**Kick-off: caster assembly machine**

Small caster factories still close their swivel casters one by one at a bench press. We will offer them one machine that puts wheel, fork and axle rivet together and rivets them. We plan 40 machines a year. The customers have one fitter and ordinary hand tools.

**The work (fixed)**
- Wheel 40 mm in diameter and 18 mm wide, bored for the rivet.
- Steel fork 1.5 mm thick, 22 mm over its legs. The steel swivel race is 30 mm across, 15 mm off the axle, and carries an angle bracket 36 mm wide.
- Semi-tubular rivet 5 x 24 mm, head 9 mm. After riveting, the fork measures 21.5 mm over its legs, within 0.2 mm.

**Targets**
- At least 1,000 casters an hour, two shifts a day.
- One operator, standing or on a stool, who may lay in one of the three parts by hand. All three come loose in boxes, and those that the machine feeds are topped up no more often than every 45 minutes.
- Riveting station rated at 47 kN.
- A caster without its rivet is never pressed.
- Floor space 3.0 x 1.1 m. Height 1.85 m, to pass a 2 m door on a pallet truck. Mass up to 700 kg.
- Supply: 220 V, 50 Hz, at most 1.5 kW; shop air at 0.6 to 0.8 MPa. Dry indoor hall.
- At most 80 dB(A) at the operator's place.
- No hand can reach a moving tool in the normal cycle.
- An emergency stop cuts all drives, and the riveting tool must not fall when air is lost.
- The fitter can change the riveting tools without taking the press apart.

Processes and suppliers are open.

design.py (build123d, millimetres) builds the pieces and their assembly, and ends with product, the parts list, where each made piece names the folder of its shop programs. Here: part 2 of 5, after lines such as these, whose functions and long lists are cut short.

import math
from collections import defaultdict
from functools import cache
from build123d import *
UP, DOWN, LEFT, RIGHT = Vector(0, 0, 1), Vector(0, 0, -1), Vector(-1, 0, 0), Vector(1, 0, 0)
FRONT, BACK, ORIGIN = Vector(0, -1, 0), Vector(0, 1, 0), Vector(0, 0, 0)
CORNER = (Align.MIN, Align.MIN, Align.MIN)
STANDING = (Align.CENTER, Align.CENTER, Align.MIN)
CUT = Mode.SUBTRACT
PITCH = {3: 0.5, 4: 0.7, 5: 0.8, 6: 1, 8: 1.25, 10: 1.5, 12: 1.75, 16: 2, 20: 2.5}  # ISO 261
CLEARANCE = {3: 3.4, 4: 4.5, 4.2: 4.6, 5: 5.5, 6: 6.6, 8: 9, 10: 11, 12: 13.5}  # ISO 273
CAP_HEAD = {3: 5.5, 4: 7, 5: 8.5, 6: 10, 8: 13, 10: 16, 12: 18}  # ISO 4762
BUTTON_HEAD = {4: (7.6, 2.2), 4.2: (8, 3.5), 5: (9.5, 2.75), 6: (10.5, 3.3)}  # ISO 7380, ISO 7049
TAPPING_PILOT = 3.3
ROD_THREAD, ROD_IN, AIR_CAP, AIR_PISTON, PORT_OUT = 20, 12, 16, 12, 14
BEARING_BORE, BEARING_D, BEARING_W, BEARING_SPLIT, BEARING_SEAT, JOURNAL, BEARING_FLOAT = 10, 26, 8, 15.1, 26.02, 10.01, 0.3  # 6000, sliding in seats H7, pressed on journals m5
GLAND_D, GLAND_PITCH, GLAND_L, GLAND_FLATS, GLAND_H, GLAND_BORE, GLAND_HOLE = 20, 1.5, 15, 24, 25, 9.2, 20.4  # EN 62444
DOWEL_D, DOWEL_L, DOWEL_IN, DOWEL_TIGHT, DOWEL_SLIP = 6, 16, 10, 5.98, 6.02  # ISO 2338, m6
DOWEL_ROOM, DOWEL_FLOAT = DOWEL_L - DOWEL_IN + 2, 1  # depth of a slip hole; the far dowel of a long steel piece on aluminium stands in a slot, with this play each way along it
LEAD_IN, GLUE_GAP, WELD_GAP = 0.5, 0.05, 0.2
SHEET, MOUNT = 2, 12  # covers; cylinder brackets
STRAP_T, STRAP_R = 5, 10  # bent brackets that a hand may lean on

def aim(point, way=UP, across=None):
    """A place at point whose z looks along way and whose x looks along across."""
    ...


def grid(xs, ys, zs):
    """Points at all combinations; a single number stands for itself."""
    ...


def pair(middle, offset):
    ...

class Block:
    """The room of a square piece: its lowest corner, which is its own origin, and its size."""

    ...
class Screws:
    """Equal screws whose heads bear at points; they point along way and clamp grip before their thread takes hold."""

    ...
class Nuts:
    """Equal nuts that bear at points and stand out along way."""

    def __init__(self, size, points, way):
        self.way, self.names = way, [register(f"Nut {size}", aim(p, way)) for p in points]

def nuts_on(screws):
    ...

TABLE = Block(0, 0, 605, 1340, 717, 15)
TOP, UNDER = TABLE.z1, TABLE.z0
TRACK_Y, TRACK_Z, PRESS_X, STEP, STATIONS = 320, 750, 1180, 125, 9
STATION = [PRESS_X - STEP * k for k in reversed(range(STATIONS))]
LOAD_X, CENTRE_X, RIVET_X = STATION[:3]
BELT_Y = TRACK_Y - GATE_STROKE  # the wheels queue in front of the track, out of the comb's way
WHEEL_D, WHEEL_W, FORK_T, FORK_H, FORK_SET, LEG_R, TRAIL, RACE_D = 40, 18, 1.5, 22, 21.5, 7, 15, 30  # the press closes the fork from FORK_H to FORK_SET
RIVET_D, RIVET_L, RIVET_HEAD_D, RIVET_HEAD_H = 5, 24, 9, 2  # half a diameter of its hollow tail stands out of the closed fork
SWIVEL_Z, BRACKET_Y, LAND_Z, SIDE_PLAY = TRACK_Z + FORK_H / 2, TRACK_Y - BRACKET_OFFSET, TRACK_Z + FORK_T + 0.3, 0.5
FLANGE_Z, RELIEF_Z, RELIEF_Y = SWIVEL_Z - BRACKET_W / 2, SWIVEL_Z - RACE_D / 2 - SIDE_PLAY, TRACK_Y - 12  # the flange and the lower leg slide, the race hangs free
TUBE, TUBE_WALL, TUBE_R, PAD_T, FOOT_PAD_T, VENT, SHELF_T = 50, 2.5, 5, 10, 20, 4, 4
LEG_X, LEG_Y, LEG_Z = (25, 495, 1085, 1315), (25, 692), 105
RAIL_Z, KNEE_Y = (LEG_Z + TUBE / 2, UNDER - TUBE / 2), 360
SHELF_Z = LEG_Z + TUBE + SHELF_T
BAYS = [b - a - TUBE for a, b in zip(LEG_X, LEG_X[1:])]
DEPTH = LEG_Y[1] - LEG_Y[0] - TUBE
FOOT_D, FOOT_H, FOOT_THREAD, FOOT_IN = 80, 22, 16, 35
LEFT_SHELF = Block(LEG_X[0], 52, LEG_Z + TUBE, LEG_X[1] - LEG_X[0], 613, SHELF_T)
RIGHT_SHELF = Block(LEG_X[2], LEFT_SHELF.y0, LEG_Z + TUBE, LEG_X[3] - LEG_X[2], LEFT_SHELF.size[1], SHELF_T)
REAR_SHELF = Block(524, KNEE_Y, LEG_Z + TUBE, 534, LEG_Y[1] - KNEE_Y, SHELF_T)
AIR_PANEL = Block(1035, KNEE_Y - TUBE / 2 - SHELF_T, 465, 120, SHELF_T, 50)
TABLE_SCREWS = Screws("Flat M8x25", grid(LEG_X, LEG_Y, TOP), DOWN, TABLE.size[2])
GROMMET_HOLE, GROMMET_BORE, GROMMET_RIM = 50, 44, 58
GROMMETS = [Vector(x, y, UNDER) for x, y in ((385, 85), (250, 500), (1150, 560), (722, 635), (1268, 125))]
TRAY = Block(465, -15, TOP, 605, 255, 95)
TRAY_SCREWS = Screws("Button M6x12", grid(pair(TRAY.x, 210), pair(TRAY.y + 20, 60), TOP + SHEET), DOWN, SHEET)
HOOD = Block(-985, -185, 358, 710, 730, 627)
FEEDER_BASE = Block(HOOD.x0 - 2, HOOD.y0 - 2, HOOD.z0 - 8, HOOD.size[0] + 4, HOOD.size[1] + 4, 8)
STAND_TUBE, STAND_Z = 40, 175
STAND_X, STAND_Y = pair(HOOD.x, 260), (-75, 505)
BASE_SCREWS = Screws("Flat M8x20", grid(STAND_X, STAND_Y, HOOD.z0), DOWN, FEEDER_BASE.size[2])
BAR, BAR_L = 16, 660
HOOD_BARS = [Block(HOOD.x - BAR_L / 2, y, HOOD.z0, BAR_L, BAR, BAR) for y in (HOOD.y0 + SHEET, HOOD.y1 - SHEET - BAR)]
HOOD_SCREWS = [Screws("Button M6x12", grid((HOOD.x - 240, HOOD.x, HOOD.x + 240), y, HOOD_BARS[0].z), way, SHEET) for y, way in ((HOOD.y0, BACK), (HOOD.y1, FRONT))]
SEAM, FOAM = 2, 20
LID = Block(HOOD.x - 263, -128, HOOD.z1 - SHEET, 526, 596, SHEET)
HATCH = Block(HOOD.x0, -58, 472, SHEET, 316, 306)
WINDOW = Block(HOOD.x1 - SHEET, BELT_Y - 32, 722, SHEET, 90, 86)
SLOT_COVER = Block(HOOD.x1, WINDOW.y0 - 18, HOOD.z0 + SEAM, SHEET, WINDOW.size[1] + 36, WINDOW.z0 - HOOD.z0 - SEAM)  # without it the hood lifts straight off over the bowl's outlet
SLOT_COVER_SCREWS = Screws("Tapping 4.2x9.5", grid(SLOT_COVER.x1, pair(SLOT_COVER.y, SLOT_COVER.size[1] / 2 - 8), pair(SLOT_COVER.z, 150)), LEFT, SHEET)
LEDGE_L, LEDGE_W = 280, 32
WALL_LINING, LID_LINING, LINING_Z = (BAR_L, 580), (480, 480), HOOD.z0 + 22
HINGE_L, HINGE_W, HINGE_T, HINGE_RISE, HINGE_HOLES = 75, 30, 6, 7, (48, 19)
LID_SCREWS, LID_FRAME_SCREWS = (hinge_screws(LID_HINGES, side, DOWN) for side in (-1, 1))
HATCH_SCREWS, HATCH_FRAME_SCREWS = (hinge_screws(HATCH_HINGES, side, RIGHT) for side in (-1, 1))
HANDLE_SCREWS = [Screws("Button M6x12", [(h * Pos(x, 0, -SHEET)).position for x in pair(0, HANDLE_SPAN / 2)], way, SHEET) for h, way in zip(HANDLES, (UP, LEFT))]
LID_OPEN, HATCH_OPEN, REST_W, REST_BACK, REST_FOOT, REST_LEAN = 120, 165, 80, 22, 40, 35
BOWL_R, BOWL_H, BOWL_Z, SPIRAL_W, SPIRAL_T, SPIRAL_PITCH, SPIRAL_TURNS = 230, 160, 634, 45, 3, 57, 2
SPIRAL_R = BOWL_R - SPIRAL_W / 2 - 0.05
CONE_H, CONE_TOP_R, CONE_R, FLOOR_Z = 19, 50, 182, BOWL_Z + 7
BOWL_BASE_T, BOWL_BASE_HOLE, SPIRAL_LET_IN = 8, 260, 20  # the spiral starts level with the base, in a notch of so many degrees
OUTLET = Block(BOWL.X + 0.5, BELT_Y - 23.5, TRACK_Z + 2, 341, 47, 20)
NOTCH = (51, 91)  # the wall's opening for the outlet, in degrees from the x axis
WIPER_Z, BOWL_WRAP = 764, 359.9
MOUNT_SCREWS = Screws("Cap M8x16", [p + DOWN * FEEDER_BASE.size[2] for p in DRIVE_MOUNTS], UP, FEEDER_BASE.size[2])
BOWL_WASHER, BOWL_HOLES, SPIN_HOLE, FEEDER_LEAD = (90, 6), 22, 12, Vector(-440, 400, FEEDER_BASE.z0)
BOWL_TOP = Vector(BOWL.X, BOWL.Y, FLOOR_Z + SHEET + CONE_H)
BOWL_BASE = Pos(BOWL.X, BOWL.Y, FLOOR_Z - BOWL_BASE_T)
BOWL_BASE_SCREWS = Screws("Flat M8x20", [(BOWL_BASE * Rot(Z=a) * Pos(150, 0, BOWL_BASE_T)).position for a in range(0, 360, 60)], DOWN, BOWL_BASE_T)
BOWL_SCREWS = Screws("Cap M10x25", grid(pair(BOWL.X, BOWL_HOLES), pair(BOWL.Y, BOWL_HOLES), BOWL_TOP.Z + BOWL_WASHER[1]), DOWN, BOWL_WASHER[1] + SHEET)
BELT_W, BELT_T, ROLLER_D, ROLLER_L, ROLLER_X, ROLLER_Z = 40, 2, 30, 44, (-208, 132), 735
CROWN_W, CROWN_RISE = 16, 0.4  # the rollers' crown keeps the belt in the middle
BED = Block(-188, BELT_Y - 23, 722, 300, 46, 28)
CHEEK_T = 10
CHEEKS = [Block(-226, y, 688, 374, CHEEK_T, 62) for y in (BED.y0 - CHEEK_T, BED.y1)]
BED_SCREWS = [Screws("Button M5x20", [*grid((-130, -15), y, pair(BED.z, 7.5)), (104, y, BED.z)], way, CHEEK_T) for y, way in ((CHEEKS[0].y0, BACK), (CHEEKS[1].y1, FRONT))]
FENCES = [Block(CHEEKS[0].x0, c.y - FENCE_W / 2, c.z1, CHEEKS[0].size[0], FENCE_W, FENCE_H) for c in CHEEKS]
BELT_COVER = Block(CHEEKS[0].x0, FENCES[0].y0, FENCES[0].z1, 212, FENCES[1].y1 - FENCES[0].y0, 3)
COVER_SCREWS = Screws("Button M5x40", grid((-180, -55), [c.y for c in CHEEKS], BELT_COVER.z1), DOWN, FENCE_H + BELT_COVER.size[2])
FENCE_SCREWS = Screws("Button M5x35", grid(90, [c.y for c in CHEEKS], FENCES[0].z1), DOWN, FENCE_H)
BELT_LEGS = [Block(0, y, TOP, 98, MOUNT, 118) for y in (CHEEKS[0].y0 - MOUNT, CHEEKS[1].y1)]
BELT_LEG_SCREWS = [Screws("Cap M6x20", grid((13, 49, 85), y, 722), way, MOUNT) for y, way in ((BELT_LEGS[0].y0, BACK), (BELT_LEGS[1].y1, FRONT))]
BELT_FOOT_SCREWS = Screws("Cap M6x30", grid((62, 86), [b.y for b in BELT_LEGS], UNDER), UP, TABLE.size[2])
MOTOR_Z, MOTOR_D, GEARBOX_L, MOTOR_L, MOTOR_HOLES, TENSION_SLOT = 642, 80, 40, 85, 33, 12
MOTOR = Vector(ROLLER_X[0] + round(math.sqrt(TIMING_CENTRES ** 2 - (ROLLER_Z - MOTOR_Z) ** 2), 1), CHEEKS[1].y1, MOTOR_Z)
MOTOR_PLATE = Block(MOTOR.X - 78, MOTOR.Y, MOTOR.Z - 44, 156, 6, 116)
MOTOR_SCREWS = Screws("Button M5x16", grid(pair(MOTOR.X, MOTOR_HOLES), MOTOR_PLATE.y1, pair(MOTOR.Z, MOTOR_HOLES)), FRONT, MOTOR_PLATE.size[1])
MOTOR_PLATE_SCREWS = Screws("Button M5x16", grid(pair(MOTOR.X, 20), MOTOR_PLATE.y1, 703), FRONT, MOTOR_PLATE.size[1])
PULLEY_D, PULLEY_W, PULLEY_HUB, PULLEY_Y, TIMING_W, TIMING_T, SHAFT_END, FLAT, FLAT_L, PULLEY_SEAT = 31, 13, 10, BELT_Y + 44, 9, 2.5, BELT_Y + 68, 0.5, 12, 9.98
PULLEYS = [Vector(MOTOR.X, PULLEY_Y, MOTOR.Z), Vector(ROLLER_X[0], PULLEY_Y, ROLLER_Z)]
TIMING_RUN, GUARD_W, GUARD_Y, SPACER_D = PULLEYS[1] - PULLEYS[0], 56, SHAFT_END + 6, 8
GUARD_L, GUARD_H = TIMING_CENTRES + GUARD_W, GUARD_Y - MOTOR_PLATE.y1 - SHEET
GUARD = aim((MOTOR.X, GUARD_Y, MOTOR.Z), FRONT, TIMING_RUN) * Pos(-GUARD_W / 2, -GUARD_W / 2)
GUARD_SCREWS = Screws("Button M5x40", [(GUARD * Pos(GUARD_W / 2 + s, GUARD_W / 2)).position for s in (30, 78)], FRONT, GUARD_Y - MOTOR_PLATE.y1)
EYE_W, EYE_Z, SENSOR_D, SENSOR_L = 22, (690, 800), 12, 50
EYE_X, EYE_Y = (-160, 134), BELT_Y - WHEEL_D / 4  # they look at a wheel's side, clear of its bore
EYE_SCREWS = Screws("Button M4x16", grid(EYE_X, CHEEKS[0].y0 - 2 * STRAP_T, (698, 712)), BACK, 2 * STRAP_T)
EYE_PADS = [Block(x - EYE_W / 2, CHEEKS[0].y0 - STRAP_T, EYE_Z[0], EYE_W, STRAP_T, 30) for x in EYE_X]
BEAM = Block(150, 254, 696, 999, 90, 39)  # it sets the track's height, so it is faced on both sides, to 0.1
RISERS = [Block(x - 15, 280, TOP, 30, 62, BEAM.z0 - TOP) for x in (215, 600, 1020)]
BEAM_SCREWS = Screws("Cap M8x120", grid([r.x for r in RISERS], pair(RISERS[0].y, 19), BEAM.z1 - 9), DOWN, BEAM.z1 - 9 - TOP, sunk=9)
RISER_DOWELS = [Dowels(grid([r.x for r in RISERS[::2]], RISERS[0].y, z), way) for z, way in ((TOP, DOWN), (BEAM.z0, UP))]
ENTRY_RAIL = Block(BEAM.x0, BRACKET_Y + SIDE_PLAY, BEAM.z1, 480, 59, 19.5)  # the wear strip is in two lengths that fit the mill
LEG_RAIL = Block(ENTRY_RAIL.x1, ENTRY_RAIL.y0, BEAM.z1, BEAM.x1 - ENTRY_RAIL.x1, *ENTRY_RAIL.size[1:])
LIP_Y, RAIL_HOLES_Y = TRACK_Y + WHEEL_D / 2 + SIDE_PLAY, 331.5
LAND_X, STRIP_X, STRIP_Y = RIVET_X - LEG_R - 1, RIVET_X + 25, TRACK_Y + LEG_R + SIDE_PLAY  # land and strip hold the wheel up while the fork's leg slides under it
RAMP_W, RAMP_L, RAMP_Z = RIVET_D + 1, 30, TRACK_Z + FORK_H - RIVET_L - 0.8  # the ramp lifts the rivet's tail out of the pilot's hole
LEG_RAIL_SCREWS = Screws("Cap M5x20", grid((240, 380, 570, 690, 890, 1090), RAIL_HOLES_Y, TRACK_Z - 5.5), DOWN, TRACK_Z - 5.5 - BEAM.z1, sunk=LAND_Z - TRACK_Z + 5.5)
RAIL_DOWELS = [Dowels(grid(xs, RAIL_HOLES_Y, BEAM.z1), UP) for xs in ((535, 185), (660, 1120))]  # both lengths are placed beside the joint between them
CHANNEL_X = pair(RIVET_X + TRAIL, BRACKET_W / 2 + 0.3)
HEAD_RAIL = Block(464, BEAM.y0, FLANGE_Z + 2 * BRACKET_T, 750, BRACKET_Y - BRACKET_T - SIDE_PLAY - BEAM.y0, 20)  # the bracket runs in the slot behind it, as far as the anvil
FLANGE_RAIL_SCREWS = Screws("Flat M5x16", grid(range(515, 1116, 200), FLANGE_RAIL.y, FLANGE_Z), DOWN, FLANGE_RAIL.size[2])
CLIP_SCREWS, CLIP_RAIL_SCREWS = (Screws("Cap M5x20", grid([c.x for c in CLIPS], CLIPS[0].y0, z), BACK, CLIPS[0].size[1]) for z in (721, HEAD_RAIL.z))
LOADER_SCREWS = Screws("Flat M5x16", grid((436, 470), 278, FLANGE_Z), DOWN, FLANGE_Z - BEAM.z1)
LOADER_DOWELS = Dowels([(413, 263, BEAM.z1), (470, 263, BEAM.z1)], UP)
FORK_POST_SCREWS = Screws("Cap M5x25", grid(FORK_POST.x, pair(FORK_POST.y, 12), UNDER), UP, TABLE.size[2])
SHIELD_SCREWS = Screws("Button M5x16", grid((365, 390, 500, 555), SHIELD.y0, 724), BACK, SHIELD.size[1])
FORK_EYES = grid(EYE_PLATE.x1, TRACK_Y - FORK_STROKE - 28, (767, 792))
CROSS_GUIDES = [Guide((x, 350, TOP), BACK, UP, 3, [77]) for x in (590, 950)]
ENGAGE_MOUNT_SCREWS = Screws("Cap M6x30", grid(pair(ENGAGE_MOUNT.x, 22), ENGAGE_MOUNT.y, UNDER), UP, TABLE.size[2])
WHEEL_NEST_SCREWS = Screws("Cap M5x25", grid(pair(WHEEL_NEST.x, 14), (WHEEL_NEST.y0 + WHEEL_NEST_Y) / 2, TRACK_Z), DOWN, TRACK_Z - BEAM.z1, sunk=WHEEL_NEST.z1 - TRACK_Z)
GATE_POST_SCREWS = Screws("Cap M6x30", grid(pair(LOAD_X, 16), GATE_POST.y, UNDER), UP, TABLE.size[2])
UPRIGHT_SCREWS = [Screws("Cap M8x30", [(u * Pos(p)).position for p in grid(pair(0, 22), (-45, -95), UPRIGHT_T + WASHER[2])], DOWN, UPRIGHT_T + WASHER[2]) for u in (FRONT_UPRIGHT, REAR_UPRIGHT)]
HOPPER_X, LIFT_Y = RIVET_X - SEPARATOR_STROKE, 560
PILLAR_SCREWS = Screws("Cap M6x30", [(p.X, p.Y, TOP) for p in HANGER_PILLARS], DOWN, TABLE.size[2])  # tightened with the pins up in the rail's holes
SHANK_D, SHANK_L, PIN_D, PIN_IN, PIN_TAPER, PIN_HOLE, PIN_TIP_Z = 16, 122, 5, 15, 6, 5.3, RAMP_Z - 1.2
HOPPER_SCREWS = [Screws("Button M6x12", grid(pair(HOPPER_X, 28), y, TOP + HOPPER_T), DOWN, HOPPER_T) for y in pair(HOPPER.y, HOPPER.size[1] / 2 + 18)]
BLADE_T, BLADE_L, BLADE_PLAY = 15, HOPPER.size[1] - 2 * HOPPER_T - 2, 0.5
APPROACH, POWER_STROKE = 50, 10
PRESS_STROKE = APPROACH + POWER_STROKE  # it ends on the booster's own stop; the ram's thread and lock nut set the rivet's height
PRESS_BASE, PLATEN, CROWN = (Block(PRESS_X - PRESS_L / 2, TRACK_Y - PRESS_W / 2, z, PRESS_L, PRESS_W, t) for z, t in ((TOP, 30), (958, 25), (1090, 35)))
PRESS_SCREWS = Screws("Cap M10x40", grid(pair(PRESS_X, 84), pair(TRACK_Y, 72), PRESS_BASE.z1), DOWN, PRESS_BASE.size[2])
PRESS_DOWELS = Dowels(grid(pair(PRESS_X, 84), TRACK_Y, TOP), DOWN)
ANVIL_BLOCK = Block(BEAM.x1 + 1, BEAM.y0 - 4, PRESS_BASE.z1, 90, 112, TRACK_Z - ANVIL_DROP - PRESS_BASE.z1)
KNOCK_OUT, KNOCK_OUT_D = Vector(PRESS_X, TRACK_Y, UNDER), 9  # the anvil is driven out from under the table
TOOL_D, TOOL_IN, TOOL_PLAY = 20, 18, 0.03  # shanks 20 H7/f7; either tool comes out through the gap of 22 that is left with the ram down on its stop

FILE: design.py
PUNCH_TIP, PUNCH_RECESS, PUNCH_LEAD, HOLDER_D, HOLDER_L = 14, 1.5, 1, 44, 90  # the recess centres the rivet's head
PUNCH_Z = ANVIL_BLOCK.z1 + FORK_SET + RIVET_HEAD_H - PUNCH_RECESS + PRESS_STROKE
PUNCH_SCREW = Screws("Set M6x10", [(PRESS_X, TRACK_Y - (TOOL_D - TOOL_PLAY) / 2 - 10, PLATEN.z0 - HOLDER_L + TOOL_IN / 2)], BACK, 0)
COUPLING_D, COUPLING_L, STUD_D, STUD_IN, RAM_THREAD, RAM_PITCH, RAM_IN, RAM_THREAD_L = 56, 80, 20, 22.5, 30, 1.5, 32, 52
RAM_NUT, RAM_TIP = Nuts("M30x1.5", [(PRESS_X, TRACK_Y, PLATEN.z1 + COUPLING_L)], UP), PLATEN.z1 + COUPLING_L - RAM_IN - CROWN.z1
TOMMY_D, TOMMY_IN = 8, 10  # for a pin spanner
PRESS_EYE = Block(1150, 428, PRESS_BASE.z1, 42, 42, 240)
WHEEL_EYE, RIVET_EYE, RIVET_EYE_D = Vector(PRESS_X - 17, PRESS_EYE.y0, 765), Vector(PRESS_X, PRESS_EYE.y0, ANVIL_BLOCK.z1 + RIVET_L), 8  # over the comb they see the wheel and the rivet's head; they can forbid a stroke, but never start one
PRESS_EYE_SCREWS = Screws("Button M5x16", grid(pair(PRESS_EYE.x, 9), PRESS_EYE.y1 - 10, PRESS_EYE.z0 + STRAP_T), DOWN, STRAP_T)
PRESS_EYE_NUTS, RIVET_EYE_NUTS = ([Nuts(size, [p + BACK * t], way) for t, way in ((0, FRONT), (STRAP_T, BACK))] for size, p in (("M12x1", WHEEL_EYE), ("M8x1", RIVET_EYE)))
# At the station before the press an inductive probe, which no hand can trip, stands 1.2 over the rivet's head and proves it
CHECK_PROBE, CHECK_PROBE_D = Vector(STATION[-2], TRACK_Y, TRACK_Z + RIVET_L + RIVET_HEAD_H + 1.2), 8
PROBE_BRACKET = Block(CHECK_PROBE.X - 15, HEAD_RAIL.y0 - STRAP_T, HEAD_RAIL.z0, 30, 85, 55)
PROBE_BRACKET_SCREWS = Screws("Button M5x16", grid(pair(PROBE_BRACKET.x, 7.5), PROBE_BRACKET.y0, HEAD_RAIL.z), BACK, STRAP_T)
CHECK_PROBE_NUTS = [Nuts("M8x1", [(CHECK_PROBE.X, CHECK_PROBE.Y, PROBE_BRACKET.z1 - t)], way) for t, way in ((STRAP_T, DOWN), (0, UP))]
SENSORS = [*(aim((x, EYE_Y, BELT_COVER.z1 + 5)) for x in EYE_X), aim(WHEEL_EYE + FRONT * 8, BACK), *(aim(p + RIGHT * 8, LEFT) for p in FORK_EYES)]

# The booster: 125 on 25 makes 15 MPa of 0.6, which is 47 kN on the ram of 63. Heights count from its flange
BOOSTER = Pos(PRESS_X, TRACK_Y, CROWN.z1)
FLANGE_W, FLANGE_T, OIL_D, DECK_Z, DECK_T, TIE_D, TIE_PITCH = 170, 25, 96, 190, 42, 20, 68
BARREL_D, BARREL_BORE, BARREL_L, BARREL_OFFSET, CAP_T, CAP_IN = 140, 125, 252, 155, 24, 16
RAM_BORE, RAM_ROD, RAM_PISTON, PLUNGER_D, PISTON_T, CHAMBER_H, OIL_WAY, SEAL_GAP = 63, 40, 30, 25, 25, 110, 12, 0.1
NOSE_W, NOSE_FACET = 144, 35
BARREL_Z, STAY_D, STAY_PITCH, FITTING_H, OIL_GAUGE_D = DECK_Z + DECK_T, 12, 58, 32, 16
PLUNGER_STROKE = round(POWER_STROKE * (RAM_BORE / PLUNGER_D) ** 2)
BOOSTER_SCREWS = Screws("Cap M12x55", grid(pair(PRESS_X, 45), pair(TRACK_Y, 45), CROWN.z0), UP, CROWN.size[2])
LIFT_PORT, CHECK_FLATS, CHECK_L = Vector(-FLANGE_W / 2, -40, FLANGE_T / 2), 20, 36  # a pilot check valve in this port holds the ram up

# ---------------------------------------------------------------- take-out and chute
OUT_STROKE, OUT_Y, OUT_Z, PULLER_D, PULLER_L = 100, BRACKET_Y + 9.5, SWIVEL_Z, 16, 24
PULLER_X = PRESS_X + TRAIL + RACE_D / 2 + OUT_STROKE  # at the end of its stroke the magnet meets the steel race and the fork's nose, behind the bracket
CHUTE_SLOPE, CHUTE_L, CHUTE_W = 18, 310, ANVIL_BLOCK.size[1] + 2 * SHEET
CHUTE = Pos(ANVIL_BLOCK.x1 + 3, ANVIL_BLOCK.y, 714) * Rot(Y=CHUTE_SLOPE)  # its floor lies 20 low, so that casters pass under the take-out
CHUTE_WALL = [(0, 0), (CHUTE_L, 0), (308, 75, 15), (236, 109, 60), (129, 129, 100), (-39, 126, 10), (-65, 118, 5), (-22, -14, 3), (-3, -14, 3), (-3, 8), (0, 8)]
LINER = (CHUTE_L, CHUTE_W - 4 * SHEET - 1, 6)  # steel slides on it from 11 degrees, and it can be changed
LINER_AT = CHUTE * Pos(CHUTE_L / 2, 0, SHEET)
LINER_SCREWS = Screws("Flat M5x16", [(LINER_AT * Pos(p)).position for p in grid(pair(0, 110), pair(0, 42), LINER[2])], -Plane(CHUTE).z_dir, LINER[2] + SHEET)
LINER_NUTS = nuts_on(LINER_SCREWS)
STRIPPER, OUT_MOUNT = (Block(x, ANVIL_BLOCK.y0, OUT_Z - under, MOUNT, ANVIL_BLOCK.size[1], 40) for x, under in ((PULLER_X - 8, 13), (PULLER_X + PULLER_L + 8, 18)))
OUT_BODY, OUT_BORE, OUT_ROD = Block(OUT_MOUNT.x1, OUT_Y - 17, OUT_Z - 17, OUT_STROKE + 30, 34, 34), 20, 8
OUT_SCREWS = Screws("Cap M4x20", grid(OUT_MOUNT.x0, pair(OUT_Y, 12), pair(OUT_Z, 12)), RIGHT, MOUNT)
OUT_NUT = Nuts("M8", [(PULLER_X + PULLER_L, OUT_Y, OUT_Z)], RIGHT)
CHUTE_GROMMET = Vector(OUT_BODY.x + 4, ANVIL_BLOCK.y1, 740)
CHUTE_SIDES = ((ANVIL_BLOCK.y0 - SHEET, BACK), (ANVIL_BLOCK.y1 + SHEET, FRONT))
CHUTE_SCREWS = [Screws("Button M6x12", grid(ANVIL_BLOCK.x1 - 11, y, (717, 734)), way, SHEET) for y, way in CHUTE_SIDES]
STRIPPER_SCREWS, OUT_MOUNT_SCREWS = ([Screws("Button M5x10", grid(b.x, y, pair(b.z, 13)), way, SHEET) for y, way in CHUTE_SIDES] for b in (STRIPPER, OUT_MOUNT))

# ---------------------------------------------------------------- screen, cabinet, valves
DESK = Block(728, 470, 995, 225, 110, 227)
COLUMN, COLUMN_D, COLUMN_WALL, COLLAR_D, COLLAR_T, COLLAR_HOLES = Vector(845, 538, TOP), 38, 3, 80, 10, 22
COLUMN_SCREWS = Screws("Cap M5x20", grid(pair(COLUMN.X, COLLAR_HOLES), pair(COLUMN.Y, COLLAR_HOLES), TOP + COLLAR_T), DOWN, COLLAR_T)
DOUBLER = Block(DESK.x - 105, COLUMN.Y - 38, DESK.z0 + SHEET, 210, 76, 4)  # it stiffens the box's floor against a blow on the stop button
DESK_SCREWS = Screws("Cap M5x25", grid(pair(COLUMN.X, COLLAR_HOLES), pair(COLUMN.Y, COLLAR_HOLES), DOUBLER.z1), DOWN, DOUBLER.z1 - DESK.z0 + COLLAR_T)
DESK_NUTS = nuts_on(DESK_SCREWS)
SCREEN, BEZEL, SCREEN_BODY, DISPLAY = aim((DESK.x + 4, DESK.y0, 1132), FRONT), (190, 128, 6), (176, 114, 36), (150, 86)  # 7 inch panel
BUTTON_D, BUTTON_HOLE, BUTTON_BACK = 22, 22.4, 44  # IEC 60947-5-1
BUTTONS = grid([DESK.x + 52 * k for k in (-1.5, -0.5, 0.5, 1.5)], DESK.y0, 1023)
BUTTON_NUTS = Nuts("M22x1.5", [p + BACK * SHEET for p in BUTTONS], BACK)
LAMP, LAMP_D, LAMP_H = Vector(760, 525, DESK.z1), 50, 222
KNUCKLE_D, KNUCKLE_T, KNUCKLE_Z = 44, 30, 36
LAMP_NUT = Nuts("M22x1.5", [LAMP + DOWN * SHEET], DOWN)
COVER_LIP = 20
CABINET = Block(715, 465, SHELF_Z, 335, 200, 390)


def cover_screws(box):
    return [Screws("Tapping 4.2x9.5", grid(x, box.y1 - 12, (box.z0 + 40, box.z1 - 40)), way, SHEET) for x, way in ((box.x0, RIGHT), (box.x1, LEFT))]


DESK_COVER_SCREWS, CABINET_COVER_SCREWS = cover_screws(DESK), cover_screws(CABINET)
CABINET_SCREWS = Screws("Button M5x16", grid(pair(CABINET.x, 130), (520, 625), SHELF_Z + SHEET), DOWN, SHEET + SHELF_T)
# From the roof down: 40 of air over the supply, the devices, 25, a duct, 25, the terminal strip, and 34 for the field cores. The 26 W that are lost inside warm the shut box by 10 K.
DIN_L, DIN_W, DIN_H, DIN_HOLES, DIN_Z = 300, 35, 7.5, 140, (444, 243)  # top-hat rail EN 60715
DIN_RAILS = [aim((CABINET.x, CABINET.y0 + SHEET, z), BACK) for z in DIN_Z]
DIN_SCREWS = Screws("Button M5x10", grid(pair(CABINET.x, DIN_HOLES), CABINET.y0, DIN_Z), BACK, SHEET + 1)
DIN_NUTS = nuts_on(DIN_SCREWS)
DEVICES = {  # rail, place along it, width, height, depth
    "Breaker": (0, -112, 36, 82, 72), "PLC": (0, -45, 82, 90, 89), "Safety relay": (0, 16, 23, 99, 114), "Contactor": (0, 58, 45, 77, 86), "Power supply": (0, 110, 40, 125, 113),
    "Terminal block": (1, 0, 250, 96, 57)}
ISOLATOR, ISOLATOR_LUG, ISOLATOR_KNOB = Block(1240, 585, TOP, 72, 84, 56), 14, 44  # in a case of its own on the table, where it is reached standing
ISOLATOR_SCREWS = Screws("Button M5x16", grid(pair(ISOLATOR.x, (ISOLATOR.size[0] + ISOLATOR_LUG) / 2), ISOLATOR.y, TOP + STRAP_T), DOWN, STRAP_T)
ISOLATOR_LEADS = grid(pair(ISOLATOR.x, 17), ISOLATOR.y1, TOP + 30)
MAINS_LEAD, (BOWL_LEAD, BELT_LEAD, VALVE_LEAD) = Vector(CABINET.x1, 620, 310), grid(CABINET.x0, 590, (330, 375, 420))
GLANDS = [(MAINS_LEAD, LEFT, SHEET), (FEEDER_LEAD, UP, FEEDER_BASE.size[2]), *((p, RIGHT, SHEET) for p in (BOWL_LEAD, BELT_LEAD, VALVE_LEAD))]  # each on its outer face, the way in, and the wall
GLAND_NUTS = [Nuts("M20x1.5", [p + way * t], way) for p, way, t in GLANDS]
CABINET_EARTH, COVER_EARTH, FRAME_EARTH, FEEDER_EARTH = Vector(CABINET.x1, 625, 200), Vector(900, CABINET.y1, 190), Vector(640, 560, REAR_SHELF.z0), FEEDER_LEAD + LEFT * 70
HOOD_EARTH, EARTH_STUD_L = Vector(HOOD.x0, HOOD.y0 + 25, 560), 20
EARTH_STUDS = [(CABINET_EARTH, LEFT, SHEET), (COVER_EARTH, FRONT, SHEET), (FRAME_EARTH, UP, SHELF_T), (FEEDER_EARTH, UP, FEEDER_BASE.size[2]), (HOOD_EARTH, RIGHT, SHEET)]
EARTH_NUTS = [Nuts("M6", [p + way * t], way) for p, way, t in EARTH_STUDS]
ENTRIES = {  # sealed cable entries, each on its wall's inner face: place, cables, their holes
    "Roof entry": (aim((COLUMN.X, COLUMN.Y, CABINET.z1 - SHEET)), 7, 6), "Left entry": (aim((CABINET.x0 + SHEET, 590, 250), LEFT), 23, 5), "Right entry": (aim((CABINET.x1 - SHEET, 590, 250), RIGHT), 7, 5)}
LANE = 4.4
DUCT = 40
DUCTS = [aim((CABINET.x0, 492, 350), LEFT, UP), aim((600, 492, SHELF_Z))]
DUCT_L = (370, 140)
DUCT_SCREWS = [Screws(size, [(d * Pos(x, 0, SHEET)).position for x in pair(0, length / 2 - 25)], way, SHEET + t)
               for size, d, length, way, t in zip(("Button M5x10", "Button M5x16"), DUCTS, DUCT_L, (RIGHT, DOWN), (SHEET, SHELF_T))]
INNER_DUCT = aim((CABINET.x, CABINET.y0 + SHEET, 336), BACK)
INNER_DUCT_SCREWS = Screws("Button M5x10", grid(pair(CABINET.x, DIN_L / 2 - 25), CABINET.y0, INNER_DUCT.position.Z), BACK, 2 * SHEET)
SPLASH = Block(REAR_SHELF.x0, 630, SHELF_Z, 180, 34, 390)
SPLASH_SCREWS = Screws("Button M5x16", grid(pair(SPLASH.x, 60), SPLASH.y0 + 12, SHELF_Z + SHEET), DOWN, SHEET + SHELF_T)
CABINET_NUTS, SPLASH_NUTS, INNER_DUCT_NUTS, *DUCT_NUTS = map(nuts_on, (CABINET_SCREWS, SPLASH_SCREWS, INNER_DUCT_SCREWS, *DUCT_SCREWS))
SPEED_BOX, FEED_BOX = Block(18, 72, TOP, 48, 168, 70), Block(195, 440, SHELF_Z, 200, 120, 78)
SPEED_BOX_SCREWS = Screws("Cap M4x25", grid(SPEED_BOX.x1 - 9, pair(SPEED_BOX.y, 60), UNDER), UP, TABLE.size[2])
FEED_BOX_SCREWS = Screws("Button M5x10", grid(pair(FEED_BOX.x, 80), FEED_BOX.y, SHELF_Z - SHELF_T), UP, SHELF_T)
VALVES, VALVE_PITCH, VALVE_SIZE, VALVE_PORTS = 13, 19, (18, 120, 30), (20, 42)
MANIFOLD = Block(130, 150, SHELF_Z, VALVES * VALVE_PITCH + 36, 60, 26)
VALVE_X = [MANIFOLD.x + VALVE_PITCH * (k - (VALVES - 1) / 2) for k in range(VALVES)]
MANIFOLD_SCREWS = Screws("Cap M4x30", grid(pair(MANIFOLD.x, MANIFOLD.size[0] / 2 - 8), pair(MANIFOLD.y, 20), MANIFOLD.z1), DOWN, MANIFOLD.size[2])
PRESS_VALVES = [Block(x, 190, SHELF_Z, 36, 170, 56) for x in (1150, 1235)]
PRESS_VALVE_SCREWS = Screws("Cap M4x60", grid([v.x for v in PRESS_VALVES], (200, 275), PRESS_VALVES[0].z1), DOWN, PRESS_VALVES[0].size[2])
DISTRIBUTOR = Block(690, 400, SHELF_Z, 90, 36, 36)
DISTRIBUTOR_SCREWS = Screws("Cap M4x40", grid(pair(DISTRIBUTOR.x, 30), DISTRIBUTOR.y0 + 6, DISTRIBUTOR.z1), DOWN, DISTRIBUTOR.size[2])
AIR_UNIT, AIR_BOWL, AIR_BOWLS = Block(AIR_PANEL.x - 75, AIR_PANEL.y0 - 60, AIR_PANEL.z0, 150, 60, AIR_PANEL.size[2]), (48, 85), 35
AIR_UNIT_SCREWS = Screws("Button M6x12", grid(pair(AIR_UNIT.x, 48), AIR_PANEL.y1, AIR_UNIT.z), FRONT, SHELF_T)
REGULATOR, APPROACH_REGULATOR = Block(1175, 115, TOP, 46, 46, 50), Block(1115, 110, TOP, 30, 40, 34)
REGULATOR_SCREWS = Screws("Cap M4x25", [p for b in (REGULATOR, APPROACH_REGULATOR) for p in grid(b.x, pair(b.y, 12), UNDER)], UP, TABLE.size[2])
PILOT_REGULATOR = Block(415, 330, SHELF_Z, *APPROACH_REGULATOR.size)
PILOT_REGULATOR_SCREWS = Screws("Cap M4x12", grid(PILOT_REGULATOR.x, pair(PILOT_REGULATOR.y, 12), LEFT_SHELF.z0), UP, SHELF_T)


# ================================================================ features
def outline(points):
    """A sketch through points (x, y) or (x, y, corner radius)."""
    with BuildSketch() as sketch:
        with BuildLine():
            Polyline(*[p[:2] for p in points], close=True)
        make_face()
        for x, y, radius in (p for p in points if len(p) > 2):
            fillet(sketch.vertices().sort_by_distance((x, y))[0], radius)
    return sketch.sketch


def folded(points, t, radius=None):
    """The section of a bent sheet. One face follows points, the metal lies to their left, and the inside radius is t if none is given."""
    points, r = [Vector(*p) for p in points], radius or t
    ways = [(b - a).normalized() for a, b in zip(points, points[1:])]
    near, far = [], []
    for p, before, after in zip(points, [ways[0], *ways], [*ways, ways[-1]]):
        turn, middle = before.cross(after).Z, UP.cross(before + after) / (1 + before.dot(after))
        radii = ((), ()) if abs(turn) < 1e-6 else ((r + t,), (r,)) if turn > 0 else ((r,), (r + t,))
        near.append((p.X, p.Y, *radii[0]))
        far.append(((p + middle * t).X, (p + middle * t).Y, *radii[1]))
    return outline(near + far[::-1])


def along_x(sketch, start, length, mode=Mode.ADD):
    extrude(Plane.YZ.offset(start) * sketch, amount=length, dir=RIGHT, mode=mode)


def along_y(sketch, start, length, mode=Mode.ADD):
    extrude(Plane.XZ.offset(-start) * sketch, amount=length, dir=BACK, mode=mode)


def along_z(sketch, start, length, mode=Mode.ADD):
    extrude(Plane.XY.offset(start) * sketch, amount=length, dir=UP, mode=mode)


def rectangle(u0, u1, v0, v1, radius=0):
    return outline([(u, v, radius) if radius else (u, v) for u, v in ((u0, v0), (u1, v0), (u1, v1), (u0, v1))])


def slab(x, y, z, mode=Mode.ADD):
    """A box between the two values of each of x, y and z."""
    with Locations((x[0], y[0], z[0])):
        Box(x[1] - x[0], y[1] - y[0], z[1] - z[0], align=CORNER, mode=mode)


def boss(points, way, d, length, mode=Mode.ADD):
    with Locations(*[aim(p, way) for p in points]):
        Cylinder(d / 2, length, align=STANDING, mode=mode)


def hexagon(points, way, flats, length, mode=Mode.ADD):
    with BuildSketch(*[Plane(aim(p, way)) for p in points]) as sketch:
        RegularPolygon(flats / 2, 6, major_radius=False)
    extrude(sketch.sketch, amount=length, dir=way, mode=mode)


def turned(profile, mode=Mode.ADD):
    """Revolves (radius, z) points about z."""
    revolve(Plane.XZ * outline(profile), Axis.Z, mode=mode)


def local(at, point, way):
    """A point and a direction of the machine, as the piece that lies at `at` has them."""
    there = (at.inverse() * Pos(point)).position
    return there, (at.inverse() * Pos(Vector(point) + way)).position - there


def bore(at, points, way, d, depth, lead_in=False):
    """Holes from points of the machine, in the piece that lies at `at`."""
    spots = [local(at, p, way) for p in points]
    boss([p for p, _ in spots], spots[0][1], d, depth, CUT)
    if lead_in:
        with Locations(*[aim(p, w) for p, w in spots]):
            Cone(d / 2 + LEAD_IN, d / 2, LEAD_IN, align=STANDING, mode=CUT)


def clearance(at, *sets):
    """Through holes for screws, with counterbores or countersinks where the heads are sunk."""
    for s in sets:
        bore(at, s.points, s.way, CLEARANCE[s.d], s.grip)
        if s.sunk:
            bore(at, s.points, -s.way, CAP_HEAD[s.d] + 1, s.sunk)
        if s.kind == "Flat":
            with Locations(*[aim(*local(at, p, s.way)) for p in s.points]):
                Cone(1.12 * s.d, s.d / 2, 0.62 * s.d, align=STANDING, mode=CUT)


def blind_thread(at, points, way, d, length, pitch=None):
    """The thread runs two pitches past the screw, the tap drill two more."""
    pitch = pitch or PITCH[d]
    bore(at, points, way, d, length + 2 * pitch)
    bore(at, points, way, round(d - pitch, 1), length + 4 * pitch)


def tapped(at, *sets):
    for s in sets:
        blind_thread(at, [p + s.way * s.grip for p in s.points], s.way, s.d, s.length - s.grip)


def tapped_through(at, depth, *sets):
    for s in sets:
        bore(at, [p + s.way * s.grip for p in s.points], s.way, TAPPING_PILOT if s.kind == "Tapping" else s.d, depth)


def dowel_seats(at, *sets):
    for s in sets:
        bore(at, s.points, -s.way, DOWEL_TIGHT, DOWEL_IN + 2, lead_in=True)


def dowel_holes(at, *sets, depth=DOWEL_ROOM):
    for s in sets:
        bore(at, s.points, s.way, DOWEL_SLIP, depth, lead_in=True)


def dowel_hole_and_slot(at, dowels):
    """The first dowel places the piece. The second stands in a slot that points at the first, and only keeps the piece in line."""
    near, far = dowels.points
    bore(at, [near], dowels.way, DOWEL_SLIP, DOWEL_ROOM, lead_in=True)
    mouth = Plane(at.inverse() * aim(far, dowels.way, near - far))
    for width, depth, taper in ((DOWEL_SLIP, DOWEL_ROOM, 0), (DOWEL_SLIP + 2 * LEAD_IN, LEAD_IN, 45)):
        with BuildSketch(mouth) as slot:
            SlotCenterToCenter(2 * DOWEL_FLOAT, width)
        extrude(slot.sketch, amount=depth, taper=taper, mode=CUT)


def nose_hole(at, cylinder):
    bore(at, [cylinder.seat], cylinder.way, cylinder.nose + 0.5, MOUNT, lead_in=True)


def rod_thread(at, cylinder):
    blind_thread(at, [cylinder.load], cylinder.way, cylinder.thread, ROD_IN, cylinder.pitch)


def pan(length, width, depth, t=SHEET):
    """A sheet folded up on four sides from z = 0, with corners that meet edge to edge."""
    section = lambda span: folded([(0, depth), (0, 0), (span, 0), (span, depth)], t)
    along_x(section(width), 2 * t + 1, length - 4 * t - 2)
    along_y(section(length), 2 * t + 1, width - 4 * t - 2)
    for y in (0, width - t):
        slab((t + WELD_GAP, length - t - WELD_GAP), (y, y + t), (2 * t + 1, depth))
    for x in (0, length - t):
        slab((x, x + t), (t + WELD_GAP, width - t - WELD_GAP), (2 * t + 1, depth))


def tube(side, length, vent=True):
    """Square tube along z; the vent, whose edge is broken, lets the air out when it is welded shut."""
    with BuildPart() as p:
        with BuildSketch():
            RectangleRounded(side, side, TUBE_R)
            RectangleRounded(side - 2 * TUBE_WALL, side - 2 * TUBE_WALL, TUBE_R - TUBE_WALL, mode=CUT)
        extrude(amount=length)
        if vent:
            bore(Pos(), [(-side / 2, 0, length / 2)], RIGHT, VENT, TUBE_WALL, lead_in=True)
    return p.part


def pad(side, thread, t):
    with BuildPart() as p:
        with BuildSketch():
            RectangleRounded(side, side, TUBE_R)
            Circle(thread / 2, mode=CUT)
        extrude(amount=t)
    return p.part


# ================================================================ frame
def make_leg():
    return tube(TUBE, UNDER - LEG_Z - PAD_T - FOOT_PAD_T, vent=False)


def make_left_rail():
    return tube(TUBE, BAYS[0])


def make_knee_rail():
    return tube(TUBE, BAYS[1])


def make_right_rail():
    return tube(TUBE, BAYS[2])


def make_cross_rail():
    return tube(TUBE, DEPTH)


def make_middle_post():
    return tube(TUBE, RAIL_Z[1] - RAIL_Z[0] - TUBE)


def make_foot_pad():
    return pad(TUBE, FOOT_THREAD, FOOT_PAD_T)


def make_top_pad():
    return pad(TUBE, TABLE_SCREWS.d, PAD_T)


def make_left_shelf():
    with BuildPart() as p:
        Box(*LEFT_SHELF.size, align=CORNER)
        tapped_through(LEFT_SHELF.at, SHELF_T, MANIFOLD_SCREWS)
        clearance(LEFT_SHELF.at, FEED_BOX_SCREWS, PILOT_REGULATOR_SCREWS)
    return p.part


def make_right_shelf():
    with BuildPart() as p:
        Box(*RIGHT_SHELF.size, align=CORNER)
        slab((0, TUBE / 2 + 1), pair(KNEE_Y - RIGHT_SHELF.y0, TUBE / 2 + 1), (0, SHELF_T), CUT)
        tapped_through(RIGHT_SHELF.at, SHELF_T, PRESS_VALVE_SCREWS)
    return p.part


def make_rear_shelf():
    with BuildPart() as p:
        Box(*REAR_SHELF.size, align=CORNER)
        clearance(REAR_SHELF.at, CABINET_SCREWS, SPLASH_SCREWS, DUCT_SCREWS[1])
        tapped_through(REAR_SHELF.at, SHELF_T, DISTRIBUTOR_SCREWS)
        bore(REAR_SHELF.at, [FRAME_EARTH], UP, CLEARANCE[6], SHELF_T)
    return p.part


def make_air_panel():
    with BuildPart() as p:
        Box(*AIR_PANEL.size, align=CORNER)
        clearance(AIR_PANEL.at, AIR_UNIT_SCREWS)
    return p.part

def make_top_plate():
    at, t = TABLE.at, TABLE.size[2]
    with BuildPart() as p:
        along_z(rectangle(0, TABLE.size[0], 0, TABLE.size[1], TUBE_R), 0, t)
        clearance(at, TABLE_SCREWS, BELT_FOOT_SCREWS, ENGAGE_MOUNT_SCREWS, GATE_POST_SCREWS, FORK_POST_SCREWS, PILLAR_SCREWS, SPEED_BOX_SCREWS, REGULATOR_SCREWS)
        tapped_through(at, t, TRAY_SCREWS, BEAM_SCREWS, *UPRIGHT_SCREWS, *HOPPER_SCREWS, PRESS_SCREWS, COLUMN_SCREWS, ISOLATOR_SCREWS)
        dowel_holes(at, PRESS_DOWELS, RISER_DOWELS[0], depth=t)
        tapped(at, *[g.screws for g in CROSS_GUIDES])
        bore(at, GROMMETS, UP, GROMMET_HOLE, t)
        bore(at, [KNOCK_OUT], UP, KNOCK_OUT_D, t)
        bore(at, [COLUMN], DOWN, COLUMN_D - 2 * COLUMN_WALL, t)
        bore(at, grid((CENTRE_X, RIVET_X), TRACK_Y, TOP), DOWN, SHANK_D + 2, t)
        bore(at, [(HOPPER_X, LIFT_Y, TOP)], DOWN, 22, t)
        along_z(rectangle(*pair(HOPPER_X, BLADE_T / 2 + BLADE_PLAY), *pair(LIFT_Y, BLADE_L / 2 + 1)), 0, t, CUT)
    return p.part


def make_tray():
    with BuildPart() as p:
        pan(*TRAY.size)
        clearance(TRAY.at, TRAY_SCREWS)
    return p.part


# ================================================================ feeder stand and enclosure
def make_stand_leg():
    return tube(STAND_TUBE, FEEDER_BASE.z0 - STAND_Z - PAD_T - FOOT_PAD_T, vent=False)


def make_stand_rail():
    return tube(STAND_TUBE, STAND_X[1] - STAND_X[0] - STAND_TUBE)


def make_stand_cross_rail():
    return tube(STAND_TUBE, STAND_Y[1] - STAND_Y[0] - STAND_TUBE)


def make_stand_foot_pad():
    return pad(STAND_TUBE, FOOT_THREAD, FOOT_PAD_T)


def make_stand_top_pad():
    return pad(STAND_TUBE, BASE_SCREWS.d, PAD_T)


def make_feeder_base():
    with BuildPart() as p:
        along_z(rectangle(0, FEEDER_BASE.size[0], 0, FEEDER_BASE.size[1], 4), 0, FEEDER_BASE.size[2])
        clearance(FEEDER_BASE.at, BASE_SCREWS, MOUNT_SCREWS)
        bore(FEEDER_BASE.at, [FEEDER_LEAD], UP, GLAND_HOLE, FEEDER_BASE.size[2])
        bore(FEEDER_BASE.at, [FEEDER_EARTH], UP, CLEARANCE[6], FEEDER_BASE.size[2])
    return p.part


def make_hood_bar():
    with BuildPart() as p:
        Box(*HOOD_BARS[0].size, align=CORNER)
        tapped_through(HOOD_BARS[0].at, BAR, HOOD_SCREWS[0])
    return p.part


def opening(door, axes):
    """The outline of a door's opening, a seam wider all round, in the hood's coordinates."""
    spans = {"x": (door.x0 - HOOD.x0, door.x1 - HOOD.x0), "y": (door.y0 - HOOD.y0, door.y1 - HOOD.y0), "z": (door.z0 - HOOD.z0, door.z1 - HOOD.z0)}
    (u0, u1), (v0, v1) = (spans[a] for a in axes)
    return rectangle(u0 - SEAM, u1 + SEAM, v0 - SEAM, v1 + SEAM, 2 * SEAM)


def make_hood():
    length, width, height = HOOD.size
    with BuildPart() as p:
        along_x(folded([(width, 0), (width, height), (0, height), (0, 0)], SHEET), 0, length)
        along_z(opening(LID, "xy"), height - SHEET, SHEET, CUT)
        clearance(HOOD.at, *HOOD_SCREWS, LID_FRAME_SCREWS)
    return p.part


def side_outline():
    width, height = HOOD.size[1] - SHEET, HOOD.size[2] - SHEET
    return outline([(SHEET, 0), (width, 0), (width, height, SHEET), (SHEET, height, SHEET)])


def make_hatch_side():
    with BuildPart() as p:
        along_x(side_outline(), 0, SHEET)
        along_x(opening(HATCH, "yz"), 0, SHEET, CUT)
        clearance(HOOD.at, HATCH_FRAME_SCREWS)
        bore(HOOD.at, [HOOD_EARTH], RIGHT, CLEARANCE[6], SHEET)
    return p.part


def outlet_slot(margin):
    return rectangle(*pair(WINDOW.y - HOOD.y0, WINDOW.size[1] / 2 + margin), -HOOD.size[2], WINDOW.z1 - HOOD.z0 + margin, 2 * SEAM)


def make_outlet_side():
    with BuildPart() as p:
        along_x(side_outline(), 0, SHEET)
        along_x(outlet_slot(SEAM), 0, SHEET, CUT)
        tapped_through(Pos(WINDOW.x0, HOOD.y0, HOOD.z0), SHEET, SLOT_COVER_SCREWS)
    return p.part


def make_slot_cover():
    with BuildPart() as p:
        along_x(rectangle(0, SLOT_COVER.size[1], 0, SLOT_COVER.size[2], SEAM), 0, SHEET)
        clearance(SLOT_COVER.at, SLOT_COVER_SCREWS)
    return p.part


def make_lid():
    with BuildPart() as p:
        along_z(rectangle(0, LID.size[0], 0, LID.size[1], SEAM), 0, SHEET)
        clearance(LID.at, LID_SCREWS, HANDLE_SCREWS[0])
    return p.part


def make_hatch():
    with BuildPart() as p:
        along_x(rectangle(0, HATCH.size[1], 0, HATCH.size[2], SEAM), 0, SHEET)
        clearance(HATCH.at, HATCH_SCREWS, HANDLE_SCREWS[1])
    return p.part


def make_ledge():
    with BuildPart() as p:
        along_x(folded([(-LEDGE_W / 2, LEDGE_W), (-LEDGE_W / 2, 0), (LEDGE_W / 2, 0)], SHEET), -LEDGE_L / 2, LEDGE_L)
    return p.part


def make_lid_rest():
    lean = math.radians(LID_OPEN - 90)
    knee = HINGE_RISE + (REST_BACK * math.cos(lean) + HINGE_RISE) / math.sin(lean)
    with BuildPart() as p:
        along_x(folded([(REST_LEAN * math.sin(lean), knee + REST_LEAN * math.cos(lean)), (0, knee), (0, 0), (REST_FOOT, 0)], STRAP_T, STRAP_R), -REST_W / 2, REST_W)
    return p.part


def make_wall_lining():
    with BuildPart() as p:
        Box(WALL_LINING[0], FOAM, WALL_LINING[1], align=CORNER)
    return p.part


def side_lining(cut_out):
    with BuildPart() as p:
        along_x(rectangle(*pair(HOOD.size[1] / 2, BAR_L / 2), LINING_Z - HOOD.z0, LINING_Z - HOOD.z0 + WALL_LINING[1]), 0, FOAM)
        along_x(cut_out, 0, FOAM, CUT)
    return p.part


def make_hatch_side_lining():
    return side_lining(rectangle(*pair(HATCH.y - HOOD.y0, HATCH.size[1] / 2 + HINGE_W), *pair(HATCH.z - HOOD.z0, HATCH.size[2] / 2 + HINGE_W)))


def make_outlet_side_lining():
    return side_lining(outlet_slot(FOAM))


def make_lid_lining():
    with BuildPart() as p:
        Box(*LID_LINING, FOAM, align=STANDING)
    return p.part


# ================================================================ bowl
def make_bowl_wall():
    with BuildPart() as p:
        revolve(Rot(Z=-90) * (Plane.XZ * rectangle(BOWL_R, BOWL_R + SHEET, 0, BOWL_H)), Axis.Z, BOWL_WRAP)
        revolve(Rot(Z=NOTCH[0]) * (Plane.XZ * rectangle(BOWL_R - 1, BOWL_R + 2 * SHEET, OUTLET.z0 - BOWL_Z, BOWL_H)), Axis.Z, NOTCH[1] - NOTCH[0], mode=CUT)
    return p.part


def make_bowl_base():
    """It ties the wall to the drive's top plate, so that the bowl moves as one."""
    with BuildPart() as p:
        Cylinder(BOWL_R, BOWL_BASE_T, align=STANDING)
        Hole(BOWL_BASE_HOLE / 2)
        revolve(Rot(Z=90 - SPIRAL_LET_IN) * (Plane.XZ * rectangle(SPIRAL_R - SPIRAL_W / 2 - WELD_GAP, BOWL_R + 1, 0, BOWL_BASE_T)), Axis.Z, SPIRAL_LET_IN + 0.1, mode=CUT)
        clearance(BOWL_BASE, BOWL_BASE_SCREWS)
    return p.part


def make_bowl_floor():
    """The cone in the middle, whose rim stands on the base; drawn as it is spun, upside down."""
    with BuildPart() as p:
        revolve(Plane.XZ * folded([(SPIN_HOLE / 2, 0), (CONE_TOP_R, 0), (CONE_R, CONE_H)], SHEET, 10), Axis.Z)
        clearance(aim(BOWL_TOP, DOWN), BOWL_SCREWS)
    return p.part


def make_bowl_spiral():
    with BuildPart() as p:
        with BuildLine() as line:
            Helix(SPIRAL_PITCH, SPIRAL_PITCH * SPIRAL_TURNS, SPIRAL_R, lefthand=True)
        with BuildSketch(Plane(line.line @ 0, RIGHT, line.line % 0)):
            Rectangle(SPIRAL_W, SPIRAL_T)
        sweep(path=line.line, is_frenet=True)
    return p.part


def make_bowl_wiper():
    """It sweeps off a wheel that lies on another."""
    with BuildPart() as p:
        with BuildSketch():
            Circle(BOWL_R)
            add(outline([(-BOWL_R - 10, -70), (-BOWL_R + 10, -70), (-BOWL_R + SPIRAL_W, 30, 5), (-BOWL_R - 10, 30)]), mode=Mode.INTERSECT)
        extrude(amount=SPIRAL_T)
    return p.part


def make_bowl_outlet():
    length, width, height = OUTLET.size
    with BuildPart() as p:
        along_x(folded([(0, height), (0, 0), (width, 0), (width, height)], SHEET), 0, length)
    return p.part


def make_bowl_washer():
    with BuildPart() as p:
        Cylinder(BOWL_WASHER[0] / 2, BOWL_WASHER[1], align=STANDING)
        clearance(Pos(BOWL_TOP), BOWL_SCREWS)
    return p.part


# ================================================================ conveyor
def cheek(side):
    at, inner, way = CHEEKS[side].at, (BED.y0, BED.y1)[side], (FRONT, BACK)[side]
    with BuildPart() as p:
        Box(*CHEEKS[side].size, align=CORNER)
        bore(at, grid(ROLLER_X, inner, ROLLER_Z), way, BEARING_SEAT, BEARING_W + (BEARING_FLOAT, 0)[side], lead_in=True)
        bore(at, grid(ROLLER_X, inner, ROLLER_Z), way, BEARING_D - 6, CHEEK_T)
        clearance(at, BED_SCREWS[side])
        tapped_through(at, CHEEK_T, BELT_LEG_SCREWS[side], (EYE_SCREWS, MOTOR_PLATE_SCREWS)[side])
        tapped(at, COVER_SCREWS, FENCE_SCREWS)
    return p.part


def make_front_cheek():
    return cheek(0)


def make_rear_cheek():
    return cheek(1)


def make_belt_bed():
    with BuildPart() as p:
        Box(*BED.size, align=CORNER)
        tapped(BED.at, *BED_SCREWS)
    return p.part


def roller(driven):
    """Along z from its middle. The driven one runs on, a little thinner, to its pulley."""
    body, shoulder, journal, r = ROLLER_L / 2, BED.size[1] / 2, BED.size[1] / 2 + BEARING_W, JOURNAL / 2
    seat, end, rim = PULLEY_SEAT / 2, SHAFT_END - BELT_Y, ROLLER_D / 2 - CROWN_RISE
    tail = [(r, journal), (seat, journal + 1), (seat, end - LEAD_IN), (seat - LEAD_IN, end), (0, end)] if driven else [(r, journal - LEAD_IN), (r - LEAD_IN, journal), (0, journal)]
    with BuildPart() as p:
        turned([(0, -journal), (r - LEAD_IN, -journal), (r, LEAD_IN - journal), (r, -shoulder), (r + 2, -shoulder), (r + 2, -body), (rim - LEAD_IN, -body), (rim, LEAD_IN - body), (ROLLER_D / 2, -CROWN_W / 2),
                (ROLLER_D / 2, CROWN_W / 2), (rim, body - LEAD_IN), (rim - LEAD_IN, body), (r + 2, body), (r + 2, shoulder), (r, shoulder), *tail])
        if driven:
            slab((BEARING_BORE / 2 - FLAT, r), (-r, r), (end - FLAT_L, end), CUT)
    return p.part


def make_drive_roller():
    return roller(driven=True)


def make_idler_roller():
    return roller(driven=False)


def make_belt_fence():
    with BuildPart() as p:
        Box(*FENCES[0].size, align=CORNER)
        clearance(FENCES[0].at, COVER_SCREWS, FENCE_SCREWS)
    return p.part


def make_belt_cover():
    with BuildPart() as p:
        along_z(rectangle(0, BELT_COVER.size[0], 0, BELT_COVER.size[1], 2), 0, BELT_COVER.size[2])
        clearance(BELT_COVER.at, COVER_SCREWS)
        bore(BELT_COVER.at, [(EYE_X[0], EYE_Y, BELT_COVER.z1)], DOWN, SENSOR_D + 4, BELT_COVER.size[2])
    return p.part


def make_belt_leg():
    with BuildPart() as p:
        Box(*BELT_LEGS[0].size, align=CORNER)
        clearance(BELT_LEGS[0].at, BELT_LEG_SCREWS[0])
        tapped(BELT_LEGS[0].at, BELT_FOOT_SCREWS)
    return p.part


def make_motor_plate():
    length, t, height = MOTOR_PLATE.size
    low, high = pair(length / 2, MOTOR_D / 2 + 4)
    with BuildPart() as p:
        along_y(outline([(low, 0, 6), (high, 0, 6), (length, height - 26, 6), (length, height, 3), (0, height, 3), (0, height - 26, 6)]), 0, t)
        clearance(MOTOR_PLATE.at, MOTOR_SCREWS)
        with BuildSketch(Plane.XZ):  # the plate slides in these to tension the toothed belt
            with Locations(*[(q.X - MOTOR_PLATE.x0, q.Z - MOTOR_PLATE.z0) for q in MOTOR_PLATE_SCREWS.points]):
                SlotOverall(TENSION_SLOT, t)
        extrude(amount=-t, mode=CUT)
        tapped_through(MOTOR_PLATE.at, t, GUARD_SCREWS)
        bore(MOTOR_PLATE.at, [MOTOR], BACK, 2 * BEARING_BORE, t)
    return p.part


def make_belt_guard():
    with BuildPart() as p:
        pan(GUARD_L, GUARD_W, GUARD_H)
        bore(GUARD, GUARD_SCREWS.points, FRONT, CLEARANCE[GUARD_SCREWS.d], SHEET)
    return p.part


def make_guard_back():
    at = GUARD * Pos(Z=GUARD_H)
    with BuildPart() as p:
        along_z(rectangle(0, GUARD_L, 0, GUARD_W, SHEET), 0, SHEET)
        clearance(at, GUARD_SCREWS)
        bore(at, PULLEYS, FRONT, BEARING_BORE + 8, PULLEY_Y - MOTOR_PLATE.y1)
        bore(at, MOTOR_SCREWS.points, BACK, BUTTON_HEAD[MOTOR_SCREWS.d][0] + 1.5, SHEET)
    return p.part


def make_eye_bracket():
    pad = EYE_PADS[0]
    height, sensor = EYE_Z[1] - EYE_Z[0], EYE_Y - pad.y0
    with BuildPart() as p:
        along_x(folded([(sensor + 14, height), (-STRAP_T, height), (-STRAP_T, 0)], STRAP_T, STRAP_R), 0, EYE_W)
        clearance(pad.at, EYE_SCREWS)
        bore(pad.at, [(pad.x, EYE_Y, EYE_Z[1])], DOWN, SENSOR_D + 0.4, STRAP_T)
    return p.part


def make_eye_pad():
    with BuildPart() as p:
        Box(*EYE_PADS[0].size, align=CORNER)
        clearance(EYE_PADS[0].at, EYE_SCREWS)
    return p.part


# ================================================================ track and comb
def make_riser():
    with BuildPart() as p:
        Box(*RISERS[0].size, align=CORNER)
        clearance(RISERS[0].at, BEAM_SCREWS)
        dowel_seats(RISERS[0].at, *RISER_DOWELS)
    return p.part


def make_track_beam():
    with BuildPart() as p:
        Box(*BEAM.size, align=CORNER)
        clearance(BEAM.at, BEAM_SCREWS)
        tapped(BEAM.at, LEG_RAIL_SCREWS, FLANGE_RAIL_SCREWS, LOADER_SCREWS, CLIP_SCREWS, WHEEL_NEST_SCREWS, SHIELD_SCREWS)
        dowel_seats(BEAM.at, *RAIL_DOWELS, LOADER_DOWELS)
        dowel_holes(BEAM.at, RISER_DOWELS[1])
        bore(BEAM.at, grid((CENTRE_X, RIVET_X), TRACK_Y, BEAM.z1), DOWN, 2 * PIN_D - 1, BEAM.size[2])
    return p.part


def sink(room, corners, z):
    """Cuts the piece in room down to z within corners (x, y) or (x, y, radius), all as the machine has them."""
    along_z(outline([(x - room.x0, y - room.y0, *radius) for x, y, *radius in corners]), z - room.z0, room.z1 - z, CUT)


def lane_along(room, y1, z):
    """A step along the whole piece, from its front back to y1."""
    sink(room, [(room.x0, room.y0), (room.x1, room.y0), (room.x1, y1), (room.x0, y1)], z)


def make_entry_rail():
    r = ENTRY_RAIL
    with BuildPart() as p:
        Box(*r.size, align=CORNER)
        lane_along(r, LIP_Y, LAND_Z)
        sink(r, [(LAND_X, r.y0), (r.x1, r.y0), (r.x1, LIP_Y), (STRIP_X, LIP_Y, LEG_R), (STRIP_X, STRIP_Y), (LAND_X, STRIP_Y, LEG_R)], TRACK_Z)
        sink(r, [(CHANNEL_X[0], r.y0), (r.x1, r.y0), (r.x1, RELIEF_Y), (CHANNEL_X[0], RELIEF_Y, LEG_R)], RELIEF_Z)
        ramp = [(RIVET_X, TRACK_Z), (RIVET_X, RAMP_Z), (RIVET_X + RAMP_W / 2, RAMP_Z), (RIVET_X + RAMP_L, TRACK_Z)]
        along_y(outline([(x - r.x0, z - r.z0) for x, z in ramp]), TRACK_Y - RAMP_W / 2 - r.y0, RAMP_W, CUT)
        bore(r.at, [(RIVET_X, TRACK_Y, RAMP_Z)], UP, RAMP_W, TRACK_Z - RAMP_Z)
        bore(r.at, grid((CENTRE_X, RIVET_X), TRACK_Y, r.z0), UP, PIN_HOLE, r.size[2], lead_in=True)
        clearance(r.at, LEG_RAIL_SCREWS)
        dowel_hole_and_slot(r.at, RAIL_DOWELS[0])
    return p.part


def make_leg_rail():
    with BuildPart() as p:
        Box(*LEG_RAIL.size, align=CORNER)
        lane_along(LEG_RAIL, LIP_Y, TRACK_Z)
        lane_along(LEG_RAIL, RELIEF_Y, RELIEF_Z)
        clearance(LEG_RAIL.at, LEG_RAIL_SCREWS)
        dowel_hole_and_slot(LEG_RAIL.at, RAIL_DOWELS[1])
    return p.part


def make_head_rail():
    length, t, height = HEAD_RAIL.size
    with BuildPart() as p:
        along_z(outline([(0, 0), (length, 0), (length, t), (t, t)]), 0, height)  # the mitre leads the caster's bracket in
        tapped(HEAD_RAIL.at, CLIP_RAIL_SCREWS, PROBE_BRACKET_SCREWS)
    return p.part
